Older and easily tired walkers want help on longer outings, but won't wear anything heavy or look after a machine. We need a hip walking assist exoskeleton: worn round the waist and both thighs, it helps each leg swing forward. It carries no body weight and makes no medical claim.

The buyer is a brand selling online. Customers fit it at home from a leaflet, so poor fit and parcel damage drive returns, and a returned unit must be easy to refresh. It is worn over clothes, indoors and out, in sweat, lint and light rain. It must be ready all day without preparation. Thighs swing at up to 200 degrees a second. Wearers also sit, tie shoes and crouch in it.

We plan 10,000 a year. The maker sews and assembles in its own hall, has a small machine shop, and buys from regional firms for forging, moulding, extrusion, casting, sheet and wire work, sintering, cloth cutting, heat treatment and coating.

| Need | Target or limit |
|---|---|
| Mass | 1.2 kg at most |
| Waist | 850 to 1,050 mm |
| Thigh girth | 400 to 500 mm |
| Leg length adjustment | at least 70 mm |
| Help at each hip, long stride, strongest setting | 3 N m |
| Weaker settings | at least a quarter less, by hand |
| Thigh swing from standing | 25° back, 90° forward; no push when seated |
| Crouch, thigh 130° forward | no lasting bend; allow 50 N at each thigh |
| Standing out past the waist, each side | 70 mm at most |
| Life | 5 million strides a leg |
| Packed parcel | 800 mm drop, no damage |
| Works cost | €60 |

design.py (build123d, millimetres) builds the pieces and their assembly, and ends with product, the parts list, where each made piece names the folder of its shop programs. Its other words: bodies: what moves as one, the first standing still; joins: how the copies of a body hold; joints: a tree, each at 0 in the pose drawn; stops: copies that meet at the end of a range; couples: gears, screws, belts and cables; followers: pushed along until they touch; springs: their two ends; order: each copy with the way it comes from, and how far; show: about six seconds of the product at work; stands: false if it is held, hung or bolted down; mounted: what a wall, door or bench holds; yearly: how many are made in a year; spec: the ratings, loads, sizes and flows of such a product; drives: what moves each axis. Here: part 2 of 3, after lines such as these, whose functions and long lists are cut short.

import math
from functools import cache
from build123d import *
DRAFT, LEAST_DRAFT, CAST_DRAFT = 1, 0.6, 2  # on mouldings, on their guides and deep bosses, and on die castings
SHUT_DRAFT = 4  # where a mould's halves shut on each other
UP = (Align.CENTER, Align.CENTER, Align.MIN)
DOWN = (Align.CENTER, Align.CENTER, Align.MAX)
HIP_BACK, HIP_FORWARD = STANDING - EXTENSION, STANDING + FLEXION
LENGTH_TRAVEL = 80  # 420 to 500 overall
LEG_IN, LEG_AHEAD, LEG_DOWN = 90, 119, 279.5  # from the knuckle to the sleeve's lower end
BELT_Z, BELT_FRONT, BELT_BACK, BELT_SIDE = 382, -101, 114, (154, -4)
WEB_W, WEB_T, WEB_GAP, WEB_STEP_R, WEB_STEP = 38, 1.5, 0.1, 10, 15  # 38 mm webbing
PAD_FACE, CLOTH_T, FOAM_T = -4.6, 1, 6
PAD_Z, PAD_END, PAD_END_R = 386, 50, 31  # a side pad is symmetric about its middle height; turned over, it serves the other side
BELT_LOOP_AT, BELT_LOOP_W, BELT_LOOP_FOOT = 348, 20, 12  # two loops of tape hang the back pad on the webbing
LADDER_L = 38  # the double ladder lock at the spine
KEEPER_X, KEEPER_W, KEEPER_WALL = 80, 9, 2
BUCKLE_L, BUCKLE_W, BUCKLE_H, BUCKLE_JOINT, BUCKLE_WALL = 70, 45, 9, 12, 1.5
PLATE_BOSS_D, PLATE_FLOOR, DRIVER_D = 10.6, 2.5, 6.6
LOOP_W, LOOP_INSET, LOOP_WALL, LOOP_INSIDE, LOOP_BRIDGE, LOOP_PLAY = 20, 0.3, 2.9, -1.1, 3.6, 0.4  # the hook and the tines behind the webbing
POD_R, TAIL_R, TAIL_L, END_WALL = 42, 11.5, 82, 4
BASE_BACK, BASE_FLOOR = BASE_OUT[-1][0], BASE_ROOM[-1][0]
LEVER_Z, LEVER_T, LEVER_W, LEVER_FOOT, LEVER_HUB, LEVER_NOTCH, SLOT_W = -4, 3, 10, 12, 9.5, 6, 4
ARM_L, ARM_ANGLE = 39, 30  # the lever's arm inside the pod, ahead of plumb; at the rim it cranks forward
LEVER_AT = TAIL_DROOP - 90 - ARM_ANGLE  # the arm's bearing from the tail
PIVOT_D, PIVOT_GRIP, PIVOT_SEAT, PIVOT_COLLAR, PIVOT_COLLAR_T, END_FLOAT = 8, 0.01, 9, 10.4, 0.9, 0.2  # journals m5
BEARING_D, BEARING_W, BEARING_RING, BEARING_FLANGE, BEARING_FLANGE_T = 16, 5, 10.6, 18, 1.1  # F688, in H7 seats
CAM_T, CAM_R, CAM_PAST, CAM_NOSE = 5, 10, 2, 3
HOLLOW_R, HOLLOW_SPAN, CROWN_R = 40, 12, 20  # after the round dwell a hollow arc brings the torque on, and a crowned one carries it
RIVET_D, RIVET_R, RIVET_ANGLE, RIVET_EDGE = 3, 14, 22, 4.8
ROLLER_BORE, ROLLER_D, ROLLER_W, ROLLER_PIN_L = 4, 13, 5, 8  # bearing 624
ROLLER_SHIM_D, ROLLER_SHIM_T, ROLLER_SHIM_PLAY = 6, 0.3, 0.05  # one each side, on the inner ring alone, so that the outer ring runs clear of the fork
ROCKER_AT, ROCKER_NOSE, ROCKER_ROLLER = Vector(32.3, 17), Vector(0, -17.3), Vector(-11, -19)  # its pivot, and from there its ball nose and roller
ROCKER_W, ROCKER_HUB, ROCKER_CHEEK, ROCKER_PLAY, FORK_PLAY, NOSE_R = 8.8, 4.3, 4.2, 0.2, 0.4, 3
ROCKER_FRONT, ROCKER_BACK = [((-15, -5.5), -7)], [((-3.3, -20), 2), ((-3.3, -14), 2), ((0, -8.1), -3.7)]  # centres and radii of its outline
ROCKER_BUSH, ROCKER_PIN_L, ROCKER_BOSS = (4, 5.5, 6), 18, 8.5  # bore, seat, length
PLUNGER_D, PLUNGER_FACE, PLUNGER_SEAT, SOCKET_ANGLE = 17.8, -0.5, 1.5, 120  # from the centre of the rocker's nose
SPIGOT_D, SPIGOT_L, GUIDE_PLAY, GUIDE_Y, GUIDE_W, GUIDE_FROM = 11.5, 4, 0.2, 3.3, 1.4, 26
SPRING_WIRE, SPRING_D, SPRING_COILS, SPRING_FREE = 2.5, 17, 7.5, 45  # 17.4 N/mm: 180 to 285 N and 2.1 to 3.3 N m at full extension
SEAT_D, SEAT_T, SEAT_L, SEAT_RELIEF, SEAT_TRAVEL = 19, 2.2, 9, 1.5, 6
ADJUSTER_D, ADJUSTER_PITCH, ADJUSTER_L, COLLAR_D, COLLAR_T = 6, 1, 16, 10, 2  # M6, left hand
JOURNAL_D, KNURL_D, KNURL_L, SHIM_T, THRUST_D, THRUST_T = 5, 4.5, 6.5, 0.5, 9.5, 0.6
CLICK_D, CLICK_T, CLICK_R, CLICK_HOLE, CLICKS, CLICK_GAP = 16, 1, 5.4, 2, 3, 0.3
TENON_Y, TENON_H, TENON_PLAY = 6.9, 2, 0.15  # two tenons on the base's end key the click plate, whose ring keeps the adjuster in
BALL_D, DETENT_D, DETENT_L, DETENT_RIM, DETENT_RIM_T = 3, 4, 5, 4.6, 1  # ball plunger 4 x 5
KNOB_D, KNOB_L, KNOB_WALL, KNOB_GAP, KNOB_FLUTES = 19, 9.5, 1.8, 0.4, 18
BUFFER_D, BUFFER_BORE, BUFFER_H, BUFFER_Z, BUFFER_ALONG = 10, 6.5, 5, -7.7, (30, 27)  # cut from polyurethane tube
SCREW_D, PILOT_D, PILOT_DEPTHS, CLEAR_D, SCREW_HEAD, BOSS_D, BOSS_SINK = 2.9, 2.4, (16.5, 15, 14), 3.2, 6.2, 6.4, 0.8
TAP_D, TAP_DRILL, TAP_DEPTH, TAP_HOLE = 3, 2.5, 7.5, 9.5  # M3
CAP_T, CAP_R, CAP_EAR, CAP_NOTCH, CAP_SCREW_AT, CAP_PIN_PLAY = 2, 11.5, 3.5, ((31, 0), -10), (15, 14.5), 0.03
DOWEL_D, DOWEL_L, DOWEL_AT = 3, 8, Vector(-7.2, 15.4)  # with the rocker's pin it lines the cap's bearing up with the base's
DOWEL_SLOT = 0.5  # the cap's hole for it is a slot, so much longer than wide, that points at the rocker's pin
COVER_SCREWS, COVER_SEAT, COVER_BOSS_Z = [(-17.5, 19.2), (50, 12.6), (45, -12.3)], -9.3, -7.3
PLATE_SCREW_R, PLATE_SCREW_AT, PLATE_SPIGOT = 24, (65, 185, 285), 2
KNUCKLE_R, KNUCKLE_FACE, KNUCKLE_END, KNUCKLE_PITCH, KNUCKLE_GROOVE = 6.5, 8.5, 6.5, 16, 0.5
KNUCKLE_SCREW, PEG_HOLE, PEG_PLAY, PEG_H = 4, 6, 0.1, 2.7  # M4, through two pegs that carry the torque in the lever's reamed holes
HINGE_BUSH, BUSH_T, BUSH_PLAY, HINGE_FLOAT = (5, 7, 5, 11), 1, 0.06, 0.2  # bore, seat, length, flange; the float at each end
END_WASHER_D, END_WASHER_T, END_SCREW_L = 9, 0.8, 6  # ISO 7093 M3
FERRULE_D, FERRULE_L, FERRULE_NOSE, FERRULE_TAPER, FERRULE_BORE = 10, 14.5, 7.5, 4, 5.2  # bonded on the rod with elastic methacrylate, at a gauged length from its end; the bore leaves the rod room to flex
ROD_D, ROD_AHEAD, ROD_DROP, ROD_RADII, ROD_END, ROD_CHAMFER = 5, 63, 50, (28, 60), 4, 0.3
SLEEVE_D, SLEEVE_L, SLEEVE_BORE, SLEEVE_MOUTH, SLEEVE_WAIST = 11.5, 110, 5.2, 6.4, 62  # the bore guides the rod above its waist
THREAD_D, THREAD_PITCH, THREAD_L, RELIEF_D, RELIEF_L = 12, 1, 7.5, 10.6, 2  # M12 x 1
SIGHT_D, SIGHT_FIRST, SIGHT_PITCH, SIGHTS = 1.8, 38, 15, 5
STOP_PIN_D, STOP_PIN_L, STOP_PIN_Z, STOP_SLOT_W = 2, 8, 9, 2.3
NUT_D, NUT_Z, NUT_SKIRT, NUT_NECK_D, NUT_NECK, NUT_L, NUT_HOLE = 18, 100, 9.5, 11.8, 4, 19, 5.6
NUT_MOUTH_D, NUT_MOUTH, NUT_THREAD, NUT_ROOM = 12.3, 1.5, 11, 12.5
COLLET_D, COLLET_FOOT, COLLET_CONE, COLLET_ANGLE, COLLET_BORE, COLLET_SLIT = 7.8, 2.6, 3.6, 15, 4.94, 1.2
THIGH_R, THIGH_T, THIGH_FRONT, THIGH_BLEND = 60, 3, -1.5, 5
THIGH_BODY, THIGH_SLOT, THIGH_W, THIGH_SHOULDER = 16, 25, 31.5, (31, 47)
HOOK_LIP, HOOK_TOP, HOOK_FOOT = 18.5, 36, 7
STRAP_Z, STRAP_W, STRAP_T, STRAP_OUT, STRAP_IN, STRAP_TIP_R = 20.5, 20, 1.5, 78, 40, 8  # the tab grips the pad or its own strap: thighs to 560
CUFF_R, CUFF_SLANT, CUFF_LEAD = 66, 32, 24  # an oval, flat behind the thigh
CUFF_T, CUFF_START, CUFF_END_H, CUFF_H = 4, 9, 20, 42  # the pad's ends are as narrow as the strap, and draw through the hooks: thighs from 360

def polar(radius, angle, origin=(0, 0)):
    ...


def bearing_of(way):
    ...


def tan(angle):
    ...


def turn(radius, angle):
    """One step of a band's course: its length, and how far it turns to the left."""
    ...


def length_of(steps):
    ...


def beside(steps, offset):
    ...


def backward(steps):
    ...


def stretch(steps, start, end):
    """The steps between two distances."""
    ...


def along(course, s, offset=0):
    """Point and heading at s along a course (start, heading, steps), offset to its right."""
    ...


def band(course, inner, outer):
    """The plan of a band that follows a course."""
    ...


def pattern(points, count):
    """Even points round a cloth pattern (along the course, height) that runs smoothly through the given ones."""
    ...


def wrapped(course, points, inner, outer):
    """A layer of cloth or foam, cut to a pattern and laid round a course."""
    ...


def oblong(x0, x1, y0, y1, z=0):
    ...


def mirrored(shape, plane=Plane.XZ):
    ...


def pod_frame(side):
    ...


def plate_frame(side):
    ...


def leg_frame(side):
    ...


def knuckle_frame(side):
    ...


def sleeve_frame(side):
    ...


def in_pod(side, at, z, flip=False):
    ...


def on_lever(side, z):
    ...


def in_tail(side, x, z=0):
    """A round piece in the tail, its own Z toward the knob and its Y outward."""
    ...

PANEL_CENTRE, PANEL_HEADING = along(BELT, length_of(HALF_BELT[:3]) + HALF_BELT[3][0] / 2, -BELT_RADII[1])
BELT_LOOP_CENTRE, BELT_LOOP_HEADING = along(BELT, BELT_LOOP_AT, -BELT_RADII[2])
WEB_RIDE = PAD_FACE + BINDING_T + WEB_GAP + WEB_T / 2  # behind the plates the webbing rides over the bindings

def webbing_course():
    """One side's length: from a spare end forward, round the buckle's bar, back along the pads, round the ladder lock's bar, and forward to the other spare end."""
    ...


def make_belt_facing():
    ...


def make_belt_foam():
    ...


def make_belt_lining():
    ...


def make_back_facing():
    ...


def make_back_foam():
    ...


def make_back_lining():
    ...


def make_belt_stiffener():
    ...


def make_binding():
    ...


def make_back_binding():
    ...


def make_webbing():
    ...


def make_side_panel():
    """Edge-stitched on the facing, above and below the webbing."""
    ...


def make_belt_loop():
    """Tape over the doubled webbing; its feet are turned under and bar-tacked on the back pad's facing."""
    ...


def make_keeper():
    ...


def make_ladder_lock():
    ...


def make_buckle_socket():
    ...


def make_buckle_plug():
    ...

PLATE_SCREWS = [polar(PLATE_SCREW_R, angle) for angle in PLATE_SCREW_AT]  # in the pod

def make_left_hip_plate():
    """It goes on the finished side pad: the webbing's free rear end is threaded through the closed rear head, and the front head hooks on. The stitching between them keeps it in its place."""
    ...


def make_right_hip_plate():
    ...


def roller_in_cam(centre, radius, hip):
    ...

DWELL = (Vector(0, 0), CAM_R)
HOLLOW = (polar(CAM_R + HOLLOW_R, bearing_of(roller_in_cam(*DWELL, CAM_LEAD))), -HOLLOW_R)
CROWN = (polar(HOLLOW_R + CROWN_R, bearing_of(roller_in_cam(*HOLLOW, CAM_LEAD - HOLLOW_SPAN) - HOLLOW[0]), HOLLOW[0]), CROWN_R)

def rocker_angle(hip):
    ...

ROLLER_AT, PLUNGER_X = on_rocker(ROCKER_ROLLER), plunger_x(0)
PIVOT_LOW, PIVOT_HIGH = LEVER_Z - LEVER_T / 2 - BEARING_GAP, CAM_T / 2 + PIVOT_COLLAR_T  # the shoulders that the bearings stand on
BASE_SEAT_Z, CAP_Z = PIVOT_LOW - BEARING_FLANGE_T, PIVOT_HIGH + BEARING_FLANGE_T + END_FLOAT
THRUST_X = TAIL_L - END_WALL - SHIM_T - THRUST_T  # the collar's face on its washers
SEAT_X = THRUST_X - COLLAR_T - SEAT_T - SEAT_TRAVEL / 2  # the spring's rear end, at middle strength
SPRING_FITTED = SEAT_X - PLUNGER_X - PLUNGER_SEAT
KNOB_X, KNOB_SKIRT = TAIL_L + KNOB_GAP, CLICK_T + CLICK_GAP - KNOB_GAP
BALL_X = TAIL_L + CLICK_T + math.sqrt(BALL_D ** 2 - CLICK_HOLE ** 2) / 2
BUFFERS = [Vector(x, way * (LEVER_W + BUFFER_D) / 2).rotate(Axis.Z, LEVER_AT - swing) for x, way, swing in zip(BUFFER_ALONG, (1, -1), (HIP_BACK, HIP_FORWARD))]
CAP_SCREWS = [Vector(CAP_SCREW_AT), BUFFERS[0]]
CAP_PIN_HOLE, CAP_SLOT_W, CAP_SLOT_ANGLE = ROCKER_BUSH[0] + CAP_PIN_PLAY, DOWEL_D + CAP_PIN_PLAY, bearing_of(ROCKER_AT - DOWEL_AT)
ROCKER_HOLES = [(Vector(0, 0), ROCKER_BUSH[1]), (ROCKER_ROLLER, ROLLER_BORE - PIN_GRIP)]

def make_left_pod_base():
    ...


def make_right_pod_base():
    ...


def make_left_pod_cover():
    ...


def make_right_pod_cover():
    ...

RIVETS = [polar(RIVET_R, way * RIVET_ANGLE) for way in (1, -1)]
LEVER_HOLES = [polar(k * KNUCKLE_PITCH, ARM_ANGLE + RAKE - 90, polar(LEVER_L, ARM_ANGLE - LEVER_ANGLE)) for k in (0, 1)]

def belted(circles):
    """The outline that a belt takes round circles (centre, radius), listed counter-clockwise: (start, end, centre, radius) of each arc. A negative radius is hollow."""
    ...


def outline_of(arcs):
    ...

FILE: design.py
def cap_outline():
    return outline_of(belted([(Vector(0, 0), CAP_R), (CAP_SCREWS[1], CAP_EAR), (Vector(CAP_NOTCH[0]), CAP_NOTCH[1]), (ROCKER_AT, CAP_EAR), (DOWEL_AT, CAP_EAR)]))


def make_housing_cap():
    """A flat plate that holds the outer bearing and the rocker's pin; turned over, it serves the other side."""
    with BuildPart() as cap:
        extrude(cap_outline(), CAP_T / 2, both=True)
        Cylinder(BEARING_D / 2, CAP_T, mode=Mode.SUBTRACT)
        with Locations(*CAP_SCREWS):
            Cylinder(CLEAR_D / 2, CAP_T, mode=Mode.SUBTRACT)
        with Locations(ROCKER_AT):  # the rocker's pin places the cap
            Cylinder(CAP_PIN_HOLE / 2, CAP_T, mode=Mode.SUBTRACT)
        with BuildSketch():  # and the dowel only keeps it from turning
            with Locations(DOWEL_AT):
                SlotCenterToCenter(DOWEL_SLOT, CAP_SLOT_W, CAP_SLOT_ANGLE)
        extrude(amount=CAP_T, both=True, mode=Mode.SUBTRACT)
    return cap.part


def cam_arcs():
    """Dwell, rivet lobe, nose, crown and hollow, counted from the lever's arm."""
    hollow, crown, last = (p.rotate(Axis.Z, -LEVER_AT) for p in (HOLLOW[0], CROWN[0], roller_in_cam(*CROWN, HIP_BACK - CAM_PAST)))
    flank_start, flank_end, change = bearing_of(hollow), bearing_of(last - crown), bearing_of(hollow - crown)
    dwell, lobe, tip = belted([DWELL, (RIVETS[1], RIVET_EDGE), (polar(CROWN_R - CAM_NOSE, flank_end, crown), CAM_NOSE)])
    return [(flank_start, dwell[1] % 360, *DWELL), lobe, (tip[0], tip[0] + (flank_end - tip[0]) % 360, *tip[2:]),
            (flank_end, change, crown, CROWN_R), (change, flank_start, hollow, -HOLLOW_R)]


def make_cam():
    with BuildPart() as cam:
        extrude(outline_of(cam_arcs()), CAM_T / 2, both=True)
        Cylinder(PIVOT_SEAT / 2 - 0.01, CAM_T, mode=Mode.SUBTRACT)  # ground tight for the pivot pin
        with Locations(*RIVETS):
            Cylinder(RIVET_D / 2 + 0.05, CAM_T, mode=Mode.SUBTRACT)
    return cam.part


def lever_outline():
    elbow, (heel, toe) = Vector(ARM_L, 0), LEVER_HOLES
    arm, foot = LEVER_W / 2, LEVER_FOOT / 2

    def inside(before, corner, after, half):
        into, out = (corner - before).normalized(), (after - corner).normalized()
        return corner + (out - into).normalized() * (half + LEVER_NOTCH) / math.cos(math.radians(into.get_angle(out) / 2)), -LEVER_NOTCH

    lower, upper = ((Vector(RIVET_R + RIVET_EDGE + LEVER_NOTCH, way * (arm + LEVER_NOTCH)), -LEVER_NOTCH) for way in (-1, 1))
    return outline_of(belted([(Vector(0, 0), LEVER_HUB), (RIVETS[1], RIVET_EDGE), lower, inside(Vector(0, 0), elbow, heel, arm), inside(elbow, heel, toe, foot),
                              (toe, foot), (heel, foot), (elbow, arm), upper, (RIVETS[0], RIVET_EDGE)]))


def make_lever():
    with BuildPart() as lever:
        extrude(lever_outline(), LEVER_T / 2, both=True)
        Cylinder(PIVOT_SEAT / 2 + 0.05, LEVER_T, mode=Mode.SUBTRACT)
        with Locations(*RIVETS):
            Cylinder(RIVET_D / 2 + 0.05, LEVER_T, mode=Mode.SUBTRACT)
        with Locations(*LEVER_HOLES):
            Cylinder(PEG_HOLE / 2, LEVER_T, mode=Mode.SUBTRACT)
    return lever.part


def pivot_profile(stock=0):
    """Radius and height along the pivot pin; stock is what grinding takes off."""
    journal, seat, collar = (PIVOT_D + PIVOT_GRIP) / 2 + stock, PIVOT_SEAT / 2 + stock, PIVOT_COLLAR / 2
    low, high = PIVOT_LOW - BEARING_W, PIVOT_HIGH + BEARING_W
    return [(0, low), (journal - 0.4 - stock, low), (journal, low + 0.4 + stock), (journal, PIVOT_LOW), (seat - 0.1 - stock, PIVOT_LOW), (seat, PIVOT_LOW + 0.4 + 4 * stock), (seat, CAM_T / 2),
            (collar, CAM_T / 2), (collar, PIVOT_HIGH), (journal, PIVOT_HIGH), (journal, high - 0.4 - stock), (journal - 0.4 - stock, high), (0, high)]


def make_pivot_pin():
    return turned(*pivot_profile())


def fork_gap(longer=0):
    """The roller's room in the rocker, open toward the cam."""
    radius, half = ROLLER_D / 2 + FORK_PLAY, (ROLLER_W + ROLLER_SHIM_PLAY) / 2 + ROLLER_SHIM_T
    with BuildPart() as gap:
        with BuildSketch():
            with Locations(ROCKER_ROLLER):
                Circle(radius)
                Rectangle(radius + longer, 2 * radius, align=(Align.MAX, Align.CENTER))
        extrude(amount=ROCKER_W, both=True)
        with BuildSketch(Plane.YZ.offset(ROCKER_ROLLER.X + radius + 0.1)):
            Rectangle(2 * POD_R, 2 * half)
        extrude(amount=-2 * POD_R, taper=-LEAST_DRAFT / 2, mode=Mode.INTERSECT)
    return gap.part


def rocker_blank():
    """The rocker as sintered, without its holes; its origin is its pivot."""
    rounds = [((0, 0), ROCKER_HUB), *ROCKER_FRONT, (ROCKER_ROLLER, ROCKER_CHEEK), *ROCKER_BACK]
    with BuildPart() as rocker:
        extrude(outline_of(belted([(Vector(centre), radius) for centre, radius in rounds])), ROCKER_W / 2, both=True, taper=LEAST_DRAFT)
        with Locations(ROCKER_NOSE):
            Sphere(NOSE_R, rotation=(0, 0, 180))
        add(fork_gap(), mode=Mode.SUBTRACT)
    return rocker.part


def make_rocker():
    """It carries the roller and takes the cam's side thrust on its pin; its nose presses the plunger."""
    with BuildPart() as rocker:
        add(rocker_blank())
        for at, d in ROCKER_HOLES:
            with Locations(at + Vector(0, 0, ROCKER_W / 2)):
                CounterSinkHole(d / 2, d / 2 + 0.3, 2 * ROCKER_W, 90)
    return rocker.part


def plunger_profile():
    """Radius and height from the rim of the socket's ball seat round to the spigot's end; the centre of the rocker's nose is at 0."""
    rim, spigot, end, seat = PLUNGER_D / 2, SPIGOT_D / 2, PLUNGER_SEAT + SPIGOT_L, polar(NOSE_R, SOCKET_ANGLE / 2)
    return [(seat.X, seat.Y), (seat.X + (seat.Y - PLUNGER_FACE) * tan(SOCKET_ANGLE / 2), PLUNGER_FACE), (rim - 0.3, PLUNGER_FACE), (rim, PLUNGER_FACE + 0.3), (rim, PLUNGER_SEAT - 0.3),
            (rim - 0.3, PLUNGER_SEAT), (spigot + 0.25, PLUNGER_SEAT), (spigot, PLUNGER_SEAT + 0.25), (spigot, end - 1.5), (spigot - 0.8, end), (0, end)]


def make_plunger():
    """A steel retainer in the spring's front end."""
    with BuildPart() as plunger:
        with BuildSketch(Plane.XZ):
            with BuildLine():
                Polyline(*plunger_profile(), (0, NOSE_R))
                CenterArc((0, 0), NOSE_R, SOCKET_ANGLE / 2, 90 - SOCKET_ANGLE / 2)
            make_face()
        revolve()
    return plunger.part


def tube(outer, inner, length):
    with BuildPart() as ring:
        with BuildSketch():
            Circle(outer / 2)
            Circle(inner / 2, mode=Mode.SUBTRACT)
        extrude(amount=length)
    return ring.part


def make_spring():
    return tube(SPRING_D, SPRING_D - 2 * SPRING_WIRE, SPRING_FITTED)


def make_buffer():
    return tube(BUFFER_D, BUFFER_BORE, BUFFER_H)


def make_spring_seat():
    """A flanged nut with two flats; the spring bears on z = 0."""
    with BuildPart() as seat:
        with BuildSketch():
            Circle(SEAT_D / 2)
            Rectangle(SEAT_D, SPRING_D, mode=Mode.INTERSECT)
        extrude(amount=SEAT_T)
        with BuildSketch():
            Circle(SPIGOT_D / 2)
        extrude(amount=SEAT_T - SEAT_L, taper=2 * DRAFT)
        Cylinder(ADJUSTER_D / 2, 2 * SEAT_L, mode=Mode.SUBTRACT)
        with Locations((0, 0, SEAT_T)):  # clear of the thread's run-out
            Cone(ADJUSTER_D / 2 + 0.2, ADJUSTER_D / 2 + 0.6, SEAT_RELIEF, align=DOWN, mode=Mode.SUBTRACT)
    return seat.part


ADJUSTER_BLANK = 5.3  # the wire that the thread is rolled on
ADJUSTER_END = KNOB_X + KNOB_SKIRT + KNURL_L - THRUST_X


def adjuster_profile(thread):
    """Radius and height from the tip to the knurled end; the collar's thrust face is at 0."""
    tip, blank, journal, end = -COLLAR_T - ADJUSTER_L, ADJUSTER_BLANK / 2, JOURNAL_D / 2, KNURL_D / 2
    step = ADJUSTER_END - KNURL_L  # the knurl passes through the washers and the click plate
    run_out = [(thread / 2, -COLLAR_T - ADJUSTER_PITCH), (blank, -COLLAR_T - ADJUSTER_PITCH)] if thread != ADJUSTER_BLANK else []
    return [(0, tip), (blank - 0.4, tip), (thread / 2, tip + 0.4 + thread / 2 - blank), *run_out, (blank, -COLLAR_T), (COLLAR_D / 2 - 0.3, -COLLAR_T), (COLLAR_D / 2, 0.3 - COLLAR_T),
            (COLLAR_D / 2, -0.3), (COLLAR_D / 2 - 0.3, 0), (journal, 0), (journal, step - 0.2), (end, step), (end, ADJUSTER_END - 0.5), (end - 0.4, ADJUSTER_END), (0, ADJUSTER_END)]


def make_adjuster():
    with BuildPart() as screw:
        with BuildSketch(Plane.XZ):
            Polygon(*adjuster_profile(ADJUSTER_D), align=None)
        revolve()
    return screw.part


def make_click_plate():
    with BuildPart() as plate:
        with BuildSketch():
            Circle(CLICK_D / 2)
            with Locations(*[(way * CLICK_D / 2, -TENON_H / 2) for way in (1, -1)]):
                RectangleRounded(CLICK_D - 2 * (TENON_Y - TENON_PLAY), TENON_H + 2 * TENON_PLAY, 0.3, mode=Mode.SUBTRACT)
            Circle(JOURNAL_D / 2 + 0.1, mode=Mode.SUBTRACT)
            with PolarLocations(CLICK_R, CLICKS, -90):
                Circle(CLICK_HOLE / 2, mode=Mode.SUBTRACT)
        extrude(amount=CLICK_T)
    return plate.part

def make_knob():
    radius = KNOB_D / 2
    with BuildPart() as hollow:
        with BuildSketch():
            Circle(radius - KNOB_WALL - 0.3)
        extrude(amount=KNOB_L - KNOB_WALL - 0.3, taper=6 * DRAFT)
        with BuildSketch():
            Circle(KNURL_D / 2 + KNOB_WALL)
            with Locations((0, -radius / 2 - 1)):
                Rectangle(DETENT_D + 3, radius)
        extrude(amount=KNOB_L, taper=-DRAFT, mode=Mode.SUBTRACT)
    with BuildPart() as knob:
        with BuildSketch():
            Circle(radius)
        extrude(amount=KNOB_L, taper=5 * DRAFT)
        fillet(knob.edges().sort_by(Axis.Z)[-1], 2.5)
        with BuildSketch(Plane.XY.offset(1.5)):
            with PolarLocations(radius + 0.4, KNOB_FLUTES, 180 / KNOB_FLUTES):
                Circle(1)
        for flute in knob.pending_faces[:]:
            add(Solid.extrude(flute, Vector(0, 0, KNOB_L) - Vector(flute.center().X, flute.center().Y).normalized() * KNOB_L * tan(5 * DRAFT)), mode=Mode.SUBTRACT)
        add(hollow.part, mode=Mode.SUBTRACT)
        Cone(CLICK_D / 2 + 0.45, CLICK_D / 2 + 0.4, KNOB_SKIRT, align=UP, mode=Mode.SUBTRACT)  # the skirt covers the click plate
        with Locations((0, 0, KNOB_SKIRT)):
            Cone(KNURL_D / 2 + 0.02, KNURL_D / 2 - 0.05, KNURL_L, align=UP, mode=Mode.SUBTRACT)  # pressed home on the knurl
            Cone(KNURL_D / 2 + 0.3, KNURL_D / 2 - 0.1, 0.5, align=UP, mode=Mode.SUBTRACT)
        with Locations((0, -CLICK_R, KNOB_SKIRT)):
            Cone(DETENT_RIM / 2 + 0.1, DETENT_RIM / 2 + 0.05, DETENT_RIM_T, align=UP, mode=Mode.SUBTRACT)
            Cone(DETENT_D / 2, DETENT_D / 2 - 0.05, DETENT_L + 0.5, align=UP, mode=Mode.SUBTRACT)
    return knob.part


# ---------------------------------------------------------------- leg
KNUCKLE_REAR, KNUCKLE_FRONT = KNUCKLE_END, KNUCKLE_PITCH + KNUCKLE_END
ROD_CORNERS = [Vector(0, KNUCKLE_REAR + BUSH_T + HINGE_FLOAT, 0), Vector(0, -ROD_AHEAD, 0), Vector(-LEG_IN, -LEG_AHEAD, -ROD_DROP), Vector(-LEG_IN, -LEG_AHEAD, ROD_END - LEG_DOWN)]
STOP_PIN_AT = Vector(-LEG_IN, -LEG_AHEAD, STOP_PIN_Z - LEG_DOWN)
PEGS = [Vector(x, 0, -KNUCKLE_FACE) for x in (0, KNUCKLE_PITCH)]


def knuckle_blank():
    """The knuckle as cast, without its holes: X runs forward along the rod, and the lever lies against -Z."""
    length, middle, r = KNUCKLE_REAR + KNUCKLE_FRONT, KNUCKLE_PITCH / 2, KNUCKLE_R
    with BuildPart() as knuckle:
        with BuildSketch(Plane.YZ.offset(-KNUCKLE_REAR)) as section:
            with BuildLine():
                ThreePointArc((r, 0), (0, r), (-r, 0))
                foot = r - KNUCKLE_FACE * tan(2 * DRAFT)
                Polyline((-r, 0), (-foot, -KNUCKLE_FACE), (foot, -KNUCKLE_FACE), (r, 0))
            make_face()
            fillet(section.vertices().group_by(Axis.Y)[0], 1)
        extrude(amount=length)
        chamfer(knuckle.edges().filter_by(Plane.YZ), 0.6)
        with BuildSketch(Plane.XY):  # the groove that parts barrel from heel
            with Locations((middle - 4, r)):
                Circle(KNUCKLE_GROOVE)
        revolve(axis=Axis.X, revolution_arc=180, mode=Mode.SUBTRACT)
        with Locations(*PEGS):
            Cylinder((PEG_HOLE - PEG_PLAY) / 2, PEG_H, align=DOWN)
        chamfer(knuckle.edges().group_by(Axis.Z)[0], 0.3)
    return knuckle.part


def make_knuckle():
    with BuildPart() as knuckle:
        add(knuckle_blank())
        with BuildSketch(Plane.YZ.offset(-KNUCKLE_REAR)):
            Circle(HINGE_BUSH[1] / 2)
        extrude(amount=KNUCKLE_REAR + KNUCKLE_FRONT, mode=Mode.SUBTRACT)
        with Locations(*PEGS):
            Cylinder(KNUCKLE_SCREW / 2, 2 * KNUCKLE_FACE, mode=Mode.SUBTRACT)
    return knuckle.part


def make_ferrule():
    with BuildPart() as ferrule:
        with BuildSketch(Plane.XZ):
            bore, r = FERRULE_BORE / 2, FERRULE_D / 2
            Polygon((bore, 0), (r - 0.4, 0), (r, 0.4), (r, FERRULE_L - FERRULE_TAPER), (FERRULE_NOSE / 2, FERRULE_L), (bore + 0.3, FERRULE_L), (bore, FERRULE_L - 0.3), align=None)
        revolve()
    return ferrule.part


def rod_line():
    edges, point = [], ROD_CORNERS[0]
    for before, corner, after, radius in zip(ROD_CORNERS, ROD_CORNERS[1:], ROD_CORNERS[2:], ROD_RADII):
        into, out = (corner - before).normalized(), (after - corner).normalized()
        cut = radius * tan(into.get_angle(out) / 2)
        edges += [Edge.make_line(point, corner - into * cut), Edge.make_tangent_arc(corner - into * cut, into, corner + out * cut)]
        point = corner + out * cut
    return Wire([*edges, Edge.make_line(point, ROD_CORNERS[-1])])


@cache
def make_left_rod():
    with BuildPart() as rod:
        with BuildSketch(Plane(ROD_CORNERS[0], z_dir=(0, -1, 0))):
            Circle(ROD_D / 2)
        sweep(path=rod_line())
        chamfer([e for f in rod.faces().filter_by(GeomType.PLANE) for e in f.edges()], ROD_CHAMFER)
        with Locations(Plane(STOP_PIN_AT, z_dir=(0, 1, 0))):
            Cylinder(STOP_PIN_D / 2, 2 * ROD_D, mode=Mode.SUBTRACT)
        with Locations(Plane(ROD_CORNERS[0], z_dir=(0, 1, 0))):  # for the end screw
            Cylinder(TAP_D / 2, TAP_DEPTH, align=DOWN, mode=Mode.SUBTRACT)
            Cylinder(TAP_DRILL / 2, TAP_HOLE, align=DOWN, mode=Mode.SUBTRACT)
    return rod.part


def make_right_rod():
    return mirrored(make_left_rod(), Plane.YZ)


def thigh_face(x):
    """Depth of the thigh plate's front face at x."""
    return THIGH_FRONT + THIGH_R - math.sqrt(THIGH_R ** 2 - x ** 2)


def sleeve_blank():
    """Tube and thigh plate, without the bore."""
    wide, low, high = THIGH_W + 2, STRAP_Z - STRAP_W / 2 - LOOP_PLAY, STRAP_Z + STRAP_W / 2 + LOOP_PLAY
    with BuildSketch() as plan:
        with BuildLine():
            for back in (0, THIGH_T):
                ThreePointArc(*((x, thigh_face(x) + back) for x in (-wide, 0, wide)))
            for x in (-wide, wide):
                Line((x, thigh_face(x)), (x, thigh_face(x) + THIGH_T))
        make_face()
        Circle(SLEEVE_D / 2)
        fillet([plan.vertices().sort_by_distance((x, THIGH_FRONT))[0] for x in (-SLEEVE_D / 2, SLEEVE_D / 2)], THIGH_BLEND)
    with BuildSketch(Plane.XZ) as front:
        with BuildLine() as half:
            corners = [((THIGH_W, HOOK_FOOT), 0), ((THIGH_W, HOOK_TOP), 7), ((HOOK_LIP, HOOK_TOP), 2), ((HOOK_LIP, high), 2), ((THIGH_SLOT, high), 0.8),
                       ((THIGH_SLOT, low), 0.8), ((THIGH_BODY, low), 4), ((THIGH_BODY, THIGH_SHOULDER[0]), 6), ((SLEEVE_D / 2 - 1, THIGH_SHOULDER[1]), 0)]
            Line((0, 0), (SLEEVE_D, 0))
            TangentArc((SLEEVE_D, 0), corners[0][0], tangent=(1, 0))
            Polyline(*(p for p, _ in corners), (0, THIGH_SHOULDER[1]), (0, 0))
        make_face()
        for (x, z), radius in [(corners[0][0], 4), *corners[1:-1]]:
            fillet(front.vertices().sort_by_distance((x, z, 0))[0], radius)
        mirror(about=Plane.YZ)
    with BuildPart() as sleeve:
        extrude(plan.sketch, THIGH_SHOULDER[1])
        extrude(front.sketch, THIGH_R / 2, both=True, mode=Mode.INTERSECT)
        Cylinder(SLEEVE_D / 2, SLEEVE_L, align=UP)
        with Locations((0, 0, SLEEVE_L)):
            Cylinder(THREAD_D / 2, THREAD_L, align=DOWN)
        chamfer(sleeve.edges().sort_by(Axis.Z)[-1], 0.6)
        with Locations((0, 0, SLEEVE_L - THREAD_L - RELIEF_L)):
            add(tube(THREAD_D + 1, RELIEF_D, RELIEF_L), mode=Mode.SUBTRACT)
        with Locations(*[Plane((0, 0, SIGHT_FIRST + k * SIGHT_PITCH), z_dir=(0, -1, 0)) for k in range(SIGHTS)]):
            Cylinder(SIGHT_D / 2, SLEEVE_D, align=UP, mode=Mode.SUBTRACT)
        with BuildSketch(Plane((0, 0, STOP_PIN_Z + LENGTH_TRAVEL / 2), (0, 0, 1), (0, 1, 0))):  # the stop pin's slot
            SlotOverall(LENGTH_TRAVEL + STOP_PIN_D - 0.08, STOP_SLOT_W - 0.1)
        extrude(amount=SLEEVE_D, taper=-DRAFT, mode=Mode.SUBTRACT)
    return sleeve.part


def make_sleeve():
    with BuildPart() as sleeve:
        add(sleeve_blank())
        Cone(SLEEVE_MOUTH / 2, SLEEVE_BORE / 2, SLEEVE_WAIST, align=UP, mode=Mode.SUBTRACT)
        with Locations((0, 0, SLEEVE_WAIST)):
            Cylinder(SLEEVE_BORE / 2, SLEEVE_L, align=UP, mode=Mode.SUBTRACT)
    return sleeve.part


def make_collar():
    """The nut that drives the collet shut."""
    r, neck, mouth = NUT_D / 2, NUT_NECK_D / 2, NUT_MOUTH_D / 2
    cone = [(COLLET_D / 2 - tan(COLLET_ANGLE) * (z - SLEEVE_L + NUT_Z - COLLET_FOOT), z) for z in (NUT_L - 2.6, NUT_ROOM)]
    with BuildPart() as collar:
        with BuildSketch(Plane.XZ) as section:
            with BuildLine():
                shoulder, throat = (r - NUT_SKIRT * tan(DRAFT), NUT_SKIRT), (neck, NUT_L - NUT_NECK)
                Polyline(throat, (neck - 0.1, NUT_L), (NUT_HOLE / 2, NUT_L), (NUT_HOLE / 2, cone[0][1]), *cone, (THREAD_D / 2, NUT_ROOM),
                         (THREAD_D / 2, NUT_MOUTH), (mouth, NUT_MOUTH), (mouth + 0.2, 0), (r, 0), shoulder)
                TangentArc(shoulder, throat, tangent=(-tan(3 * DRAFT), 1))
            make_face()
            fillet(section.vertices().sort_by_distance((neck, NUT_L, 0))[0], 1)
        revolve()
    return collar.part


def collet_cone():
    """The collet's outside. Its foot leans, as the fin that forms the slit shuts on the cavity there."""
    r, length = COLLET_D / 2, COLLET_FOOT + COLLET_CONE
    return turned((0, 0), (r + COLLET_FOOT * tan(SHUT_DRAFT), 0), (r, COLLET_FOOT), (r - COLLET_CONE * tan(COLLET_ANGLE), length), (0, length))


def make_collet():
    length = COLLET_FOOT + COLLET_CONE
    slit = COLLET_SLIT / 2 + length * tan(DRAFT)  # it widens toward the foot
    with BuildPart() as collet:
        add(collet_cone())
        Cylinder(COLLET_BORE / 2, length, align=UP, mode=Mode.SUBTRACT)
        extrude(oblong(0, COLLET_D, -slit, slit), length, taper=DRAFT, mode=Mode.SUBTRACT)
    return collet.part


FOLD_X = THIGH_SLOT + 1.3
FOLD = Vector(FOLD_X, thigh_face(FOLD_X) + THIGH_T / 2)  # the middle of the strap's turn round its hook
CUFF_HALF = [(CUFF_LEAD, 0), turn(CUFF_R, 180 - CUFF_SLANT)]
CUFF = (FOLD, CUFF_SLANT, [*CUFF_HALF, (2 * along((FOLD, CUFF_SLANT, CUFF_HALF), length_of(CUFF_HALF))[0].X, 0), *reversed(CUFF_HALF)])
CUFF_LAYERS = {"foam": (-CUFF_T / 2, CUFF_T / 2 - CLOTH_T), "facing": (CUFF_T / 2 - CLOTH_T, CUFF_T / 2)}


def strap_course():
    """From the tab on the pad's outside forward, round the hook, and back to where it is box-stitched through pad and facing."""
    layer = (CUFF_T + STRAP_T) / 2
    start, heading = along(CUFF, STRAP_OUT, layer)
    return start, heading + 180, [*backward(beside(stretch(CUFF[2], 0, STRAP_OUT), layer)), turn(layer, -180), *beside(stretch(CUFF[2], 0, STRAP_IN), -layer)]


def make_strap():
    with BuildPart() as strap:
        extrude(band(strap_course(), -STRAP_T / 2, STRAP_T / 2), STRAP_W / 2, both=True)
        tips = strap.edges().filter_by(GeomType.LINE).filter_by(Plane.XY).sort_by_distance(strap_course()[0])[:2]
        fillet(tips, STRAP_TIP_R)
    return strap.part


@cache
def cuff_pattern():
    girth, low, high = length_of(CUFF[2]), CUFF_END_H / 2, CUFF_H / 2
    quarter = [(CUFF_START + 2, low - 3), (CUFF_START + 9, low), (40, low), (65, low), (110, high - 3), (150, high), (190, high)]
    upper = [*quarter, *((girth - s, z) for s, z in reversed(quarter))]
    return pattern([(CUFF_START, 0), *((s, -z) for s, z in upper), (girth - CUFF_START, 0), *reversed(upper)], 220)


def cuff_layer(name):
    with BuildPart() as layer:
        add(wrapped(CUFF, cuff_pattern(), *CUFF_LAYERS[name]))
    return layer.part


def make_thigh_pad():
    return cuff_layer("foam")


def make_cuff_facing():
    return cuff_layer("facing")


# ---------------------------------------------------------------- standard parts
def turned(*profile):
    with BuildPart() as part:
        with BuildSketch(Plane.XZ):
            Polygon(*profile, align=None)
        revolve()
    return part.part


def make_tapping_screw(length):
    with BuildPart() as screw:
        add(turned((0, -length), (0.3, -length), (SCREW_D / 2, 2.3 - length), (SCREW_D / 2, 0), (2.75, 0), (2.75, 1.4), (1.8, 2.4), (0, 2.4)))
        with Locations((0, 0, 2.4)):
            for angle in (0, 90):
                Box(2.8, 0.7, 1.4, rotation=(0, 0, angle), align=DOWN, mode=Mode.SUBTRACT)
    return screw.part


def make_button_screw(d, length):
    r, head, high = d / 2, 0.95 * d, 0.55 * d
    with BuildPart() as screw:
        with BuildSketch(Plane.XZ):
            with BuildLine():
                Polyline((0.43 * d, high), (0, high), (0, -length), (0.38 * d, -length), (r, 0.12 * d - length), (r, 0), (head, 0), (head, d / 10))
                RadiusArc((head, d / 10), (0.43 * d, high), -1.13 * d)
            make_face()
        revolve()
        with BuildSketch(Plane.XY.offset(high)):
            RegularPolygon((d + 1) / 4, 6, major_radius=False)
        extrude(amount=-0.36 * d, mode=Mode.SUBTRACT)
    return screw.part


def make_rivet():
    grip = LEVER_T + CAM_T
    with BuildPart() as rivet:
        with BuildSketch(Plane.XZ):
            with BuildLine():
                Polyline((2.65, 0), (RIVET_D / 2, 0), (RIVET_D / 2, -grip), (2.65, -grip))
                RadiusArc((2.65, -grip), (0, -grip - 1.8), 2.9)
                Line((0, -grip - 1.8), (0, 1.8))
                RadiusArc((0, 1.8), (2.65, 0), 2.9)
            make_face()
        revolve()
    return rivet.part


def make_dowel(d, length):
    with BuildPart() as pin:
        Cylinder(d / 2, length, align=UP)
        chamfer(pin.edges().filter_by(GeomType.CIRCLE), d / 10)
    return pin.part


def make_spring_pin(d, length):
    with BuildPart() as pin:
        Cylinder(d / 2, length, align=DOWN)
        chamfer(pin.edges().filter_by(GeomType.CIRCLE), 0.2)
        Cylinder(d / 2 - 0.4, length, align=DOWN, mode=Mode.SUBTRACT)
        with Locations((0, -d / 2)):
            Box(0.24, d, length, align=DOWN, mode=Mode.SUBTRACT)
    return pin.part


def make_bush(shaft, seat, length, flange):
    bore = shaft + BUSH_PLAY
    return turned((bore / 2, BUSH_T - length), (seat / 2 - 0.4, BUSH_T - length), (seat / 2, BUSH_T - length + 0.8), (seat / 2, 0), (flange / 2, 0), (flange / 2, BUSH_T), (bore / 2 + 0.3, BUSH_T), (bore / 2, BUSH_T - 0.3))


def make_bearing_outer_ring():
    """Its flanged face is at z = 0."""
    bore, seat, flange = BEARING_RING / 2 + 0.05, BEARING_D / 2, BEARING_FLANGE / 2
    return turned((bore, 0), (flange, 0), (flange, BEARING_FLANGE_T), (seat, BEARING_FLANGE_T), (seat, BEARING_W - 0.3), (seat - 0.3, BEARING_W), (bore, BEARING_W))


def make_click_plunger():
    """The sleeve that holds the click ball and its spring; its rim is at z = 0."""
    bore, r, rim = BALL_D / 2 + 0.03, DETENT_D / 2, DETENT_RIM / 2
    return turned((bore, 0), (rim, 0), (rim, DETENT_RIM_T), (r, DETENT_RIM_T), (r, DETENT_L - 0.3), (r - 0.3, DETENT_L), (0, DETENT_L), (0, DETENT_L - 0.4), (bore, DETENT_L - 0.4))


def make_ball():
    with BuildPart() as ball:
        Sphere(BALL_D / 2)
    return ball.part


if __name__ == "__main__":
    SIDES = (1, -1)
    panel, keeper, stiffener, strap, thigh_pad, cuff_facing = make_side_panel(), make_keeper(), make_belt_stiffener(), make_strap(), make_thigh_pad(), make_cuff_facing()
    foam, facing, lining, binding, webbing, belt_loop = make_belt_foam(), make_belt_facing(), make_belt_lining(), make_binding(), make_webbing(), make_belt_loop()
    lever, cam, pivot, cap, rocker, plunger = make_lever(), make_cam(), make_pivot_pin(), make_housing_cap(), make_rocker(), make_plunger()
    spring, seat, adjuster, buffer = make_spring(), make_spring_seat(), make_adjuster(), make_buffer()
    click_plate, click_plunger, ball, knob = make_click_plate(), make_click_plunger(), make_ball(), make_knob()
    knuckle, ferrule, sleeve, collar, collet = make_knuckle(), make_ferrule(), make_sleeve(), make_collar(), make_collet()
    screw, rivet, stop_pin = make_tapping_screw(9.5), make_rivet(), make_spring_pin(STOP_PIN_D, STOP_PIN_L)
    button_screw, end_screw, knuckle_screw = make_button_screw(TAP_D, 8), make_button_screw(TAP_D, END_SCREW_L), make_button_screw(KNUCKLE_SCREW, 8)
    roller_pin, rocker_pin, dowel = make_dowel(ROLLER_BORE, ROLLER_PIN_L), make_dowel(ROCKER_BUSH[0], ROCKER_PIN_L), make_dowel(DOWEL_D, DOWEL_L)
    hinge_bush, rocker_bush = make_bush(*HINGE_BUSH), tube(ROCKER_BUSH[1], ROCKER_BUSH[0] + BUSH_PLAY, ROCKER_BUSH[2])
    thrust_washer, shim, end_washer = tube(THRUST_D, JOURNAL_D + 0.1, THRUST_T), tube(COLLAR_D, JOURNAL_D + 0.1, SHIM_T), tube(END_WASHER_D, CLEAR_D, END_WASHER_T)
    inner_ring, outer_ring, roller_shim = tube(6.9, ROLLER_BORE, ROLLER_W), tube(ROLLER_D, 7, ROLLER_W), tube(ROLLER_SHIM_D, ROLLER_BORE + ROLLER_SHIM_PLAY, ROLLER_SHIM_T)
    bearing_inner, bearing_outer = tube(BEARING_RING, PIVOT_D, BEARING_W), make_bearing_outer_ring()
    on_belt = {side: Location((0, 0, BELT_Z), (0, 90 - 90 * side, 0)) for side in SIDES}
    on_pad = {side: Location((0, 0, PAD_Z - BELT_Z)) * on_belt[side] for side in SIDES}
    buckle_place = Location((0, BELT_FRONT + WEB_T / 2, BELT_Z), (90, 0, 0))
    on_rod = {side: knuckle_frame(side) * Location((KNUCKLE_FRONT + BUSH_T + HINGE_FLOAT, 0, 0), (0, 90, 0)) for side in SIDES}
    rod_end = {side: knuckle_frame(side) * Location((-ROD_CORNERS[0].Y, 0, 0), (0, -90, 0)) for side in SIDES}

    assembly = Compound(children=[
        *[on_pad[s] * foam for s in SIDES],  # Belt foam
        *[on_pad[s] * facing for s in SIDES],  # Belt facing
        *[on_pad[s] * lining for s in SIDES],  # Belt lining
        *[on_pad[s] * binding for s in SIDES],  # Binding
        *[on_pad[s] * stiffener for s in SIDES],  # Belt stiffener
        *[on_belt[s] * webbing for s in SIDES],  # Webbing
        Location((0, 0, 0)) * make_back_foam(),  # Back foam-1
        Location((0, 0, 0)) * make_back_facing(),  # Back facing-1
        Location((0, 0, 0)) * make_back_lining(),  # Back lining-1
        Location((0, 0, 0)) * make_back_binding(),  # Back binding-1
        *[Location((s * BELT_LOOP_CENTRE.X, BELT_LOOP_CENTRE.Y, BELT_Z), (0, 0, s * BELT_LOOP_HEADING - 90)) * belt_loop for s in SIDES],  # Belt loop
        Location((0, BELT_BACK + WEB_RIDE - WEB_T / 2, BELT_Z), (-90, 0, 0)) * make_ladder_lock(),  # Ladder lock-1
        *[Location((s * PANEL_CENTRE.X, PANEL_CENTRE.Y, BELT_Z), (0, 0, s * PANEL_HEADING - 90)) * panel for s in SIDES],  # Side panel
        *[Location((s * KEEPER_X, BELT_FRONT - (WEB_T + WEB_GAP) / 2, BELT_Z), (0, 90, 0)) * keeper for s in SIDES],  # Keeper
        buckle_place * make_buckle_socket(),  # Buckle socket-1
        buckle_place * make_buckle_plug(),  # Buckle plug-1
        plate_frame(1) * make_left_hip_plate(),  # Left hip plate-1
        plate_frame(-1) * make_right_hip_plate(),  # Right hip plate-1
        pod_frame(1) * make_left_pod_base(),  # Left pod base-1
        pod_frame(-1) * make_right_pod_base(),  # Right pod base-1
        *[in_pod(s, (0, 0), CAP_Z + CAP_T / 2, s < 0) * cap for s in SIDES],  # Housing cap
        pod_frame(1) * make_left_pod_cover(),  # Left pod cover-1
        pod_frame(-1) * make_right_pod_cover(),  # Right pod cover-1
        *[in_pod(s, p, BASE_BACK - PLATE_SPIGOT - PLATE_FLOOR, True) * button_screw for s in SIDES for p in PLATE_SCREWS],  # Plate screw
        *[in_pod(s, p, CAP_Z + CAP_T) * button_screw for s in SIDES for p in CAP_SCREWS],  # Cap screw
        *[in_pod(s, DOWEL_AT, CAP_Z + CAP_T - DOWEL_L) * dowel for s in SIDES],  # Cap dowel
        *[in_pod(s, p, COVER_SEAT, True) * screw for s in SIDES for p in COVER_SCREWS],  # Cover screw
        *[in_pod(s, (0, 0), z, z < 0) * bearing_inner for s in SIDES for z in (PIVOT_LOW, PIVOT_HIGH)],  # Hip bearing inner ring
        *[in_pod(s, (0, 0), z, z < 0) * bearing_outer for s in SIDES for z in (PIVOT_LOW, PIVOT_HIGH)],  # Hip bearing outer ring
        *[in_pod(s, p, BUFFER_Z) * buffer for s in SIDES for p in BUFFERS],  # Buffer
        *[pod_frame(s) * pivot for s in SIDES],  # Pivot pin
        *[on_lever(s, LEVER_Z) * lever for s in SIDES],  # Lever
        *[on_lever(s, 0) * cam for s in SIDES],  # Cam
        *[in_pod(s, p.rotate(Axis.Z, LEVER_AT), CAM_T / 2) * rivet for s in SIDES for p in RIVETS],  # Rivet
        *[in_pod(s, ROCKER_AT, 0, s < 0) * Rot(0, 0, rocker_angle(0)) * rocker for s in SIDES],  # Rocker
        *[in_pod(s, ROCKER_AT, -ROCKER_BUSH[2] / 2) * rocker_bush for s in SIDES],  # Rocker bush
        *[in_pod(s, ROCKER_AT, CAP_Z + CAP_T - ROCKER_PIN_L) * rocker_pin for s in SIDES],  # Rocker pin
        *[in_pod(s, ROLLER_AT, -ROLLER_PIN_L / 2) * roller_pin for s in SIDES],  # Roller pin
        *[in_pod(s, ROLLER_AT, -ROLLER_W / 2) * inner_ring for s in SIDES],  # Roller inner ring
        *[in_pod(s, ROLLER_AT, -ROLLER_W / 2) * outer_ring for s in SIDES],  # Roller outer ring
        *[in_pod(s, ROLLER_AT, z, z < 0) * roller_shim for s in SIDES for z in (-ROLLER_W / 2, ROLLER_W / 2)],  # Roller shim
        *[in_tail(s, PLUNGER_X) * plunger for s in SIDES],  # Plunger
        *[in_tail(s, PLUNGER_X + PLUNGER_SEAT) * spring for s in SIDES],  # Spring
        *[in_tail(s, SEAT_X) * seat for s in SIDES],  # Spring seat
        *[in_tail(s, THRUST_X) * adjuster for s in SIDES],  # Adjuster
        *[in_tail(s, THRUST_X) * thrust_washer for s in SIDES],  # Thrust washer
        *[in_tail(s, THRUST_X + THRUST_T) * shim for s in SIDES],  # Adjuster washer
        *[in_tail(s, TAIL_L) * click_plate for s in SIDES],  # Click plate
        *[in_tail(s, BALL_X, -CLICK_R) * ball for s in SIDES],  # Click ball
        *[in_tail(s, KNOB_X + KNOB_SKIRT, -CLICK_R) * click_plunger for s in SIDES],  # Click plunger
        *[in_tail(s, KNOB_X) * knob for s in SIDES],  # Knob
        *[knuckle_frame(s) * knuckle for s in SIDES],  # Knuckle
        *[knuckle_frame(s) * Location(p - Vector(0, 0, LEVER_T), (180, 0, 0)) * knuckle_screw for s in SIDES for p in PEGS],  # Knuckle screw
        *[knuckle_frame(s) * Location((x, 0, 0), (0, math.copysign(90, x), 0)) * hinge_bush for s in SIDES for x in (-KNUCKLE_REAR, KNUCKLE_FRONT)],  # Hinge bush
        leg_frame(1) * make_left_rod(),  # Left rod-1
        leg_frame(-1) * make_right_rod(),  # Right rod-1
        *[on_rod[s] * ferrule for s in SIDES],  # Ferrule
        *[rod_end[s] * end_washer for s in SIDES],  # End washer
        *[rod_end[s] * Location((0, 0, END_WASHER_T)) * end_screw for s in SIDES],  # End screw
        *[sleeve_frame(s) * Location((0, -ROD_D / 2, STOP_PIN_Z), (90, 0, 90)) * stop_pin for s in SIDES],  # Stop pin
        *[sleeve_frame(s) * sleeve for s in SIDES],  # Sleeve
        *[sleeve_frame(s) * Location((0, 0, SLEEVE_L)) * collet for s in SIDES],  # Collet
        *[sleeve_frame(s) * Location((0, 0, NUT_Z)) * collar for s in SIDES],  # Collar
        *[sleeve_frame(s) * Location((0, 0, STRAP_Z)) * thigh_pad for s in SIDES],  # Thigh pad
        *[sleeve_frame(s) * Location((0, 0, STRAP_Z)) * cuff_facing for s in SIDES],  # Cuff facing
        *[sleeve_frame(s) * Location((0, 0, STRAP_Z), (0, flip, 0)) * strap for s in SIDES for flip in (0, 180)],  # Strap
    ])


# ---------------------------------------------------------------- product
def point(frame, *at):
    return [round(v, 3) for v in (frame * Location(at or (0, 0, 0))).position]


def way(frame, *vector):
    return [round(v, 6) for v in (frame * Location(vector)).position - frame.position]


def made(name, material, finish, **more):
    return {name: {"folder": name.lower().replace(" ", "_"), "material": material, "finish": finish, **more}}


def thread(male, d, pitch, start, end):
    return {"male": male, "d": d, "pitch": pitch, "from": start, "to": end}


def copies(name, side, each=1):
    """The copies of a piece that belong to one side."""
    return [f"{name}-{k + 1 + each * (side < 0)}" for k in range(each)]


def one(name, side):
    return copies(name, side)[0]


def put(names, origin=None, travel=None):
    return {"put": names, "from": origin, "travel": travel} if origin else {"put": names}


def dowel_pin(d, length):
    return {"bought": f"hardened dowel pin {d} m6 x {length}, steel, ISO 8734", "material": "hardened steel, 60 HRC", "finish": "ground steel", "grams": round(0.00617 * d * d * length, 2)}


HAND = {1: "Left", -1: "Right"}
PINK, BLACK = "#c9a398 paint", "#26272a plastic"
BUCKLE = {"bought": "side-release buckle 38 mm, adjustable at both ends, 70 x 45, acetal, black", "material": "pom", "finish": "#3a3b3e plastic"}
BINDING = {"bought": "polyester binding tape 22 mm, black", "material": "fabric", "finish": "#1b1b1d fabric"}
PLAIN_BUSH = {"material": "filled pa6 with solid lubricant", "finish": "dark grey plastic"}

HIP_BEARING = {"bought": "flanged ball bearing F688-2RS C3, 8 x 16 x 5, flange 18 x 1.1, 1250 N, static 590 N", "material": "bearing steel 100Cr6, 60 HRC", "finish": "ground steel"}
DETENT = {"bought": "spring ball plunger, smooth press-in sleeve 4 x 5, ball 3, stroke 0.8, 2.5 to 6 N", "material": "stainless steel", "finish": "stainless steel"}
PIECES = {
    **{k: v for pad in ("Belt", "Back") for k, v in {
        **made(f"{pad} foam", "foam", "#18181a foam"),
        **made(f"{pad} facing", "fabric", "#28292b fabric"),
        **made(f"{pad} lining", "fabric", "#161618 fabric")}.items()},
    **made("Belt stiffener", "PP", "white plastic", flexible=True),
    "Binding": {**BINDING, "grams": 5},
    "Back binding": {**BINDING, "grams": 4.5},
    "Webbing": {"bought": f"woven polyester webbing {WEB_W} x {WEB_T}, black, cut hot to {round(length_of(webbing_course()[2]), -1):.0f}", "material": "fabric", "finish": "#303133 fabric", "grams": 28},
    "Belt loop": {"bought": f"woven polyester tape {BELT_LOOP_W} x {CLOTH_T}, black, cut hot to 75", "material": "fabric", "finish": "#1b1b1d fabric", "grams": 1},
    "Ladder lock": {"bought": f"double ladder lock 38 mm, adjustable at both ends, {LADDER_L} x {BUCKLE_W}, acetal, black", "material": "pom", "finish": "#3a3b3e plastic", "grams": 8},
    **made("Side panel", "fabric", "#28292b fabric"),
    "Keeper": {"bought": "webbing keeper loop 38 mm, acetal, black", "material": "pom", "finish": BLACK, "grams": 2.2},
    "Buckle socket": {**BUCKLE, "grams": 9},
    "Buckle plug": {**BUCKLE, "grams": 9},
    **{k: v for hand in HAND.values() for k, v in {
        **made(f"{hand} hip plate", "PA6-GF30", "#2f3033 plastic"),
        **made(f"{hand} pod base", "aluminium A380", PINK),
        **made(f"{hand} pod cover", "ABS", PINK),
        **made(f"{hand} rod", "spring steel", "#141416 paint")}.items()},  # oil-tempered wire EN 10270-2 FDSiCr, 1830 MPa, yield 1650; it flexes in a crouch and is drawn stiff
    **made("Housing cap", "steel DC01", "zinc steel"),
    "Cap dowel": dowel_pin(DOWEL_D, DOWEL_L),
    # The button screws are black zinc plated and carry a locking patch
    **{f"{use} screw": {"bought": f"ISO7380 M{d}x8", "finish": "blackened steel"} for use, d in (("Plate", TAP_D), ("Cap", TAP_D), ("Knuckle", KNUCKLE_SCREW))},
    "End screw": {"bought": f"ISO7380 M3x{END_SCREW_L}", "finish": "blackened steel"},
    "End washer": {"bought": "large or penny washer ISO7093 M3, 9 x 0.8, zinc steel", "material": "mild steel", "finish": "zinc steel", "grams": 0.35},
    "Cover screw": {"bought": "TAPPING 2.9x9.5"},
    "Hip bearing inner ring": {**HIP_BEARING, "grams": 1.3},
    "Hip bearing outer ring": {**HIP_BEARING, "grams": 3.1},
    **made("Buffer", "TPU", "black rubber"),
    **made("Pivot pin", "bolt steel 23MnB4", "ground steel"),
    **made("Lever", "alloy steel 42CrMo4", "#1c1c1e paint"),  # hardened and tempered, yield 1100 MPa: it holds the flexed rod against the stop
    **made("Cam", "steel C45", "blackened steel"),
    "Rivet": {"bought": "RIVET 3x8"},  # named by its grip, as set; the shank is 12 long before setting
    **made("Rocker", "alloy steel 42CrMo4", "blackened steel"),
    "Rocker bush": {"bought": "wrapped composite bush 4 x 5.5 x 6", "material": "steel, lined with bronze and PTFE", "finish": "tinned steel", "grams": 0.5},
    "Rocker pin": dowel_pin(ROCKER_BUSH[0], ROCKER_PIN_L),
    **made("Plunger", "cold-heading steel C10C", "blackened steel"),
    "Roller pin": dowel_pin(ROLLER_BORE, ROLLER_PIN_L),
    "Roller inner ring": {"bought": "BEARING 624"},
    "Roller outer ring": {"bought": "BEARING 624"},
    "Roller shim": {"bought": f"precision shim washer {ROLLER_BORE} x {ROLLER_SHIM_D} x {ROLLER_SHIM_T}, for a bearing's inner ring, stainless steel", "material": "stainless steel", "finish": "stainless steel", "grams": 0.04},
    **made("Spring", "spring steel", "zinc steel"),  # ends ground, shot peened and preset
    **made("Spring seat", "zinc", "zinc", threads=[thread(False, ADJUSTER_D, ADJUSTER_PITCH, [0, 0, SEAT_T - SEAT_L], [0, 0, SEAT_T - SEAT_RELIEF])]),
    **made("Adjuster", "cold-heading steel C10C", "zinc steel", threads=[thread(True, ADJUSTER_D, ADJUSTER_PITCH, [0, 0, -COLLAR_T - ADJUSTER_L], [0, 0, -COLLAR_T - ADJUSTER_PITCH])]),
    "Thrust washer": {"bought": "plain bearing thrust washer 5 x 9.5 x 0.6, plastic, 80 MPa", "grams": 0.05, **PLAIN_BUSH},
    "Adjuster washer": {"bought": "shim ring 5 x 10 x 0.5, steel, DIN 988", "material": "steel", "finish": "steel", "grams": 0.2},
    **made("Click plate", "stainless steel 304", "stainless steel"),
    "Click ball": {**DETENT, "grams": 0.11},
    "Click plunger": {**DETENT, "grams": 0.25},
    **made("Knob", "ABS", "#b9b7b8 plastic"),
    **made("Knuckle", "zinc", "#1c1c1e paint"),
    "Hinge bush": {"bought": "flanged plain bush 5 x 7 x 5, flange 11, plastic", "grams": 0.2, **PLAIN_BUSH},
    **made("Ferrule", "free-cutting steel 11SMnPb30", "#141416 paint"),
    "Stop pin": {"bought": "slotted spring pin ISO 8752 2 x 8, heavy duty, 2.82 kN", "material": "spring steel", "finish": "oiled spring steel", "grams": 0.117, "flexible": True},
    **made("Sleeve", "PA6-GF30", "#2f3033 plastic", threads=[thread(True, THREAD_D, THREAD_PITCH, [0, 0, SLEEVE_L - THREAD_L], [0, 0, SLEEVE_L])]),
    **made("Collet", "acetal (POM)", BLACK, flexible=True),
    **made("Collar", "acetal (POM)", "#2f3033 plastic", threads=[thread(False, THREAD_D, THREAD_PITCH, [0, 0, NUT_MOUTH], [0, 0, NUT_THREAD])]),
    **made("Thigh pad", "foam", "#141416 foam"),  # neoprene sponge
    **made("Cuff facing", "fabric", "#141416 fabric"),  # loop cloth, which carries the straps' pull
    **made("Strap", "fabric", "#7d7e80 fabric"),  # self-gripping tape: hooks and loops on the inside of its fold
}
PADS = {name: [*(one(f"{pad} {layer}", s) for layer in ("foam", "facing", "lining")), one(tape, s)]
        for name, pad, tape, s in (("left", "Belt", "Binding", 1), ("right", "Belt", "Binding", -1), ("back", "Back", "Back binding", 1))}
bodies, joints, stops, couples, followers, springs, order = {"belt": []}, [], [], [], [], [], []
joins = [j for core, *cloths, tape in PADS.values() for cloth in cloths for j in ([cloth, core, "glue"], [tape, cloth, "sew"])]  # laminated, then bound
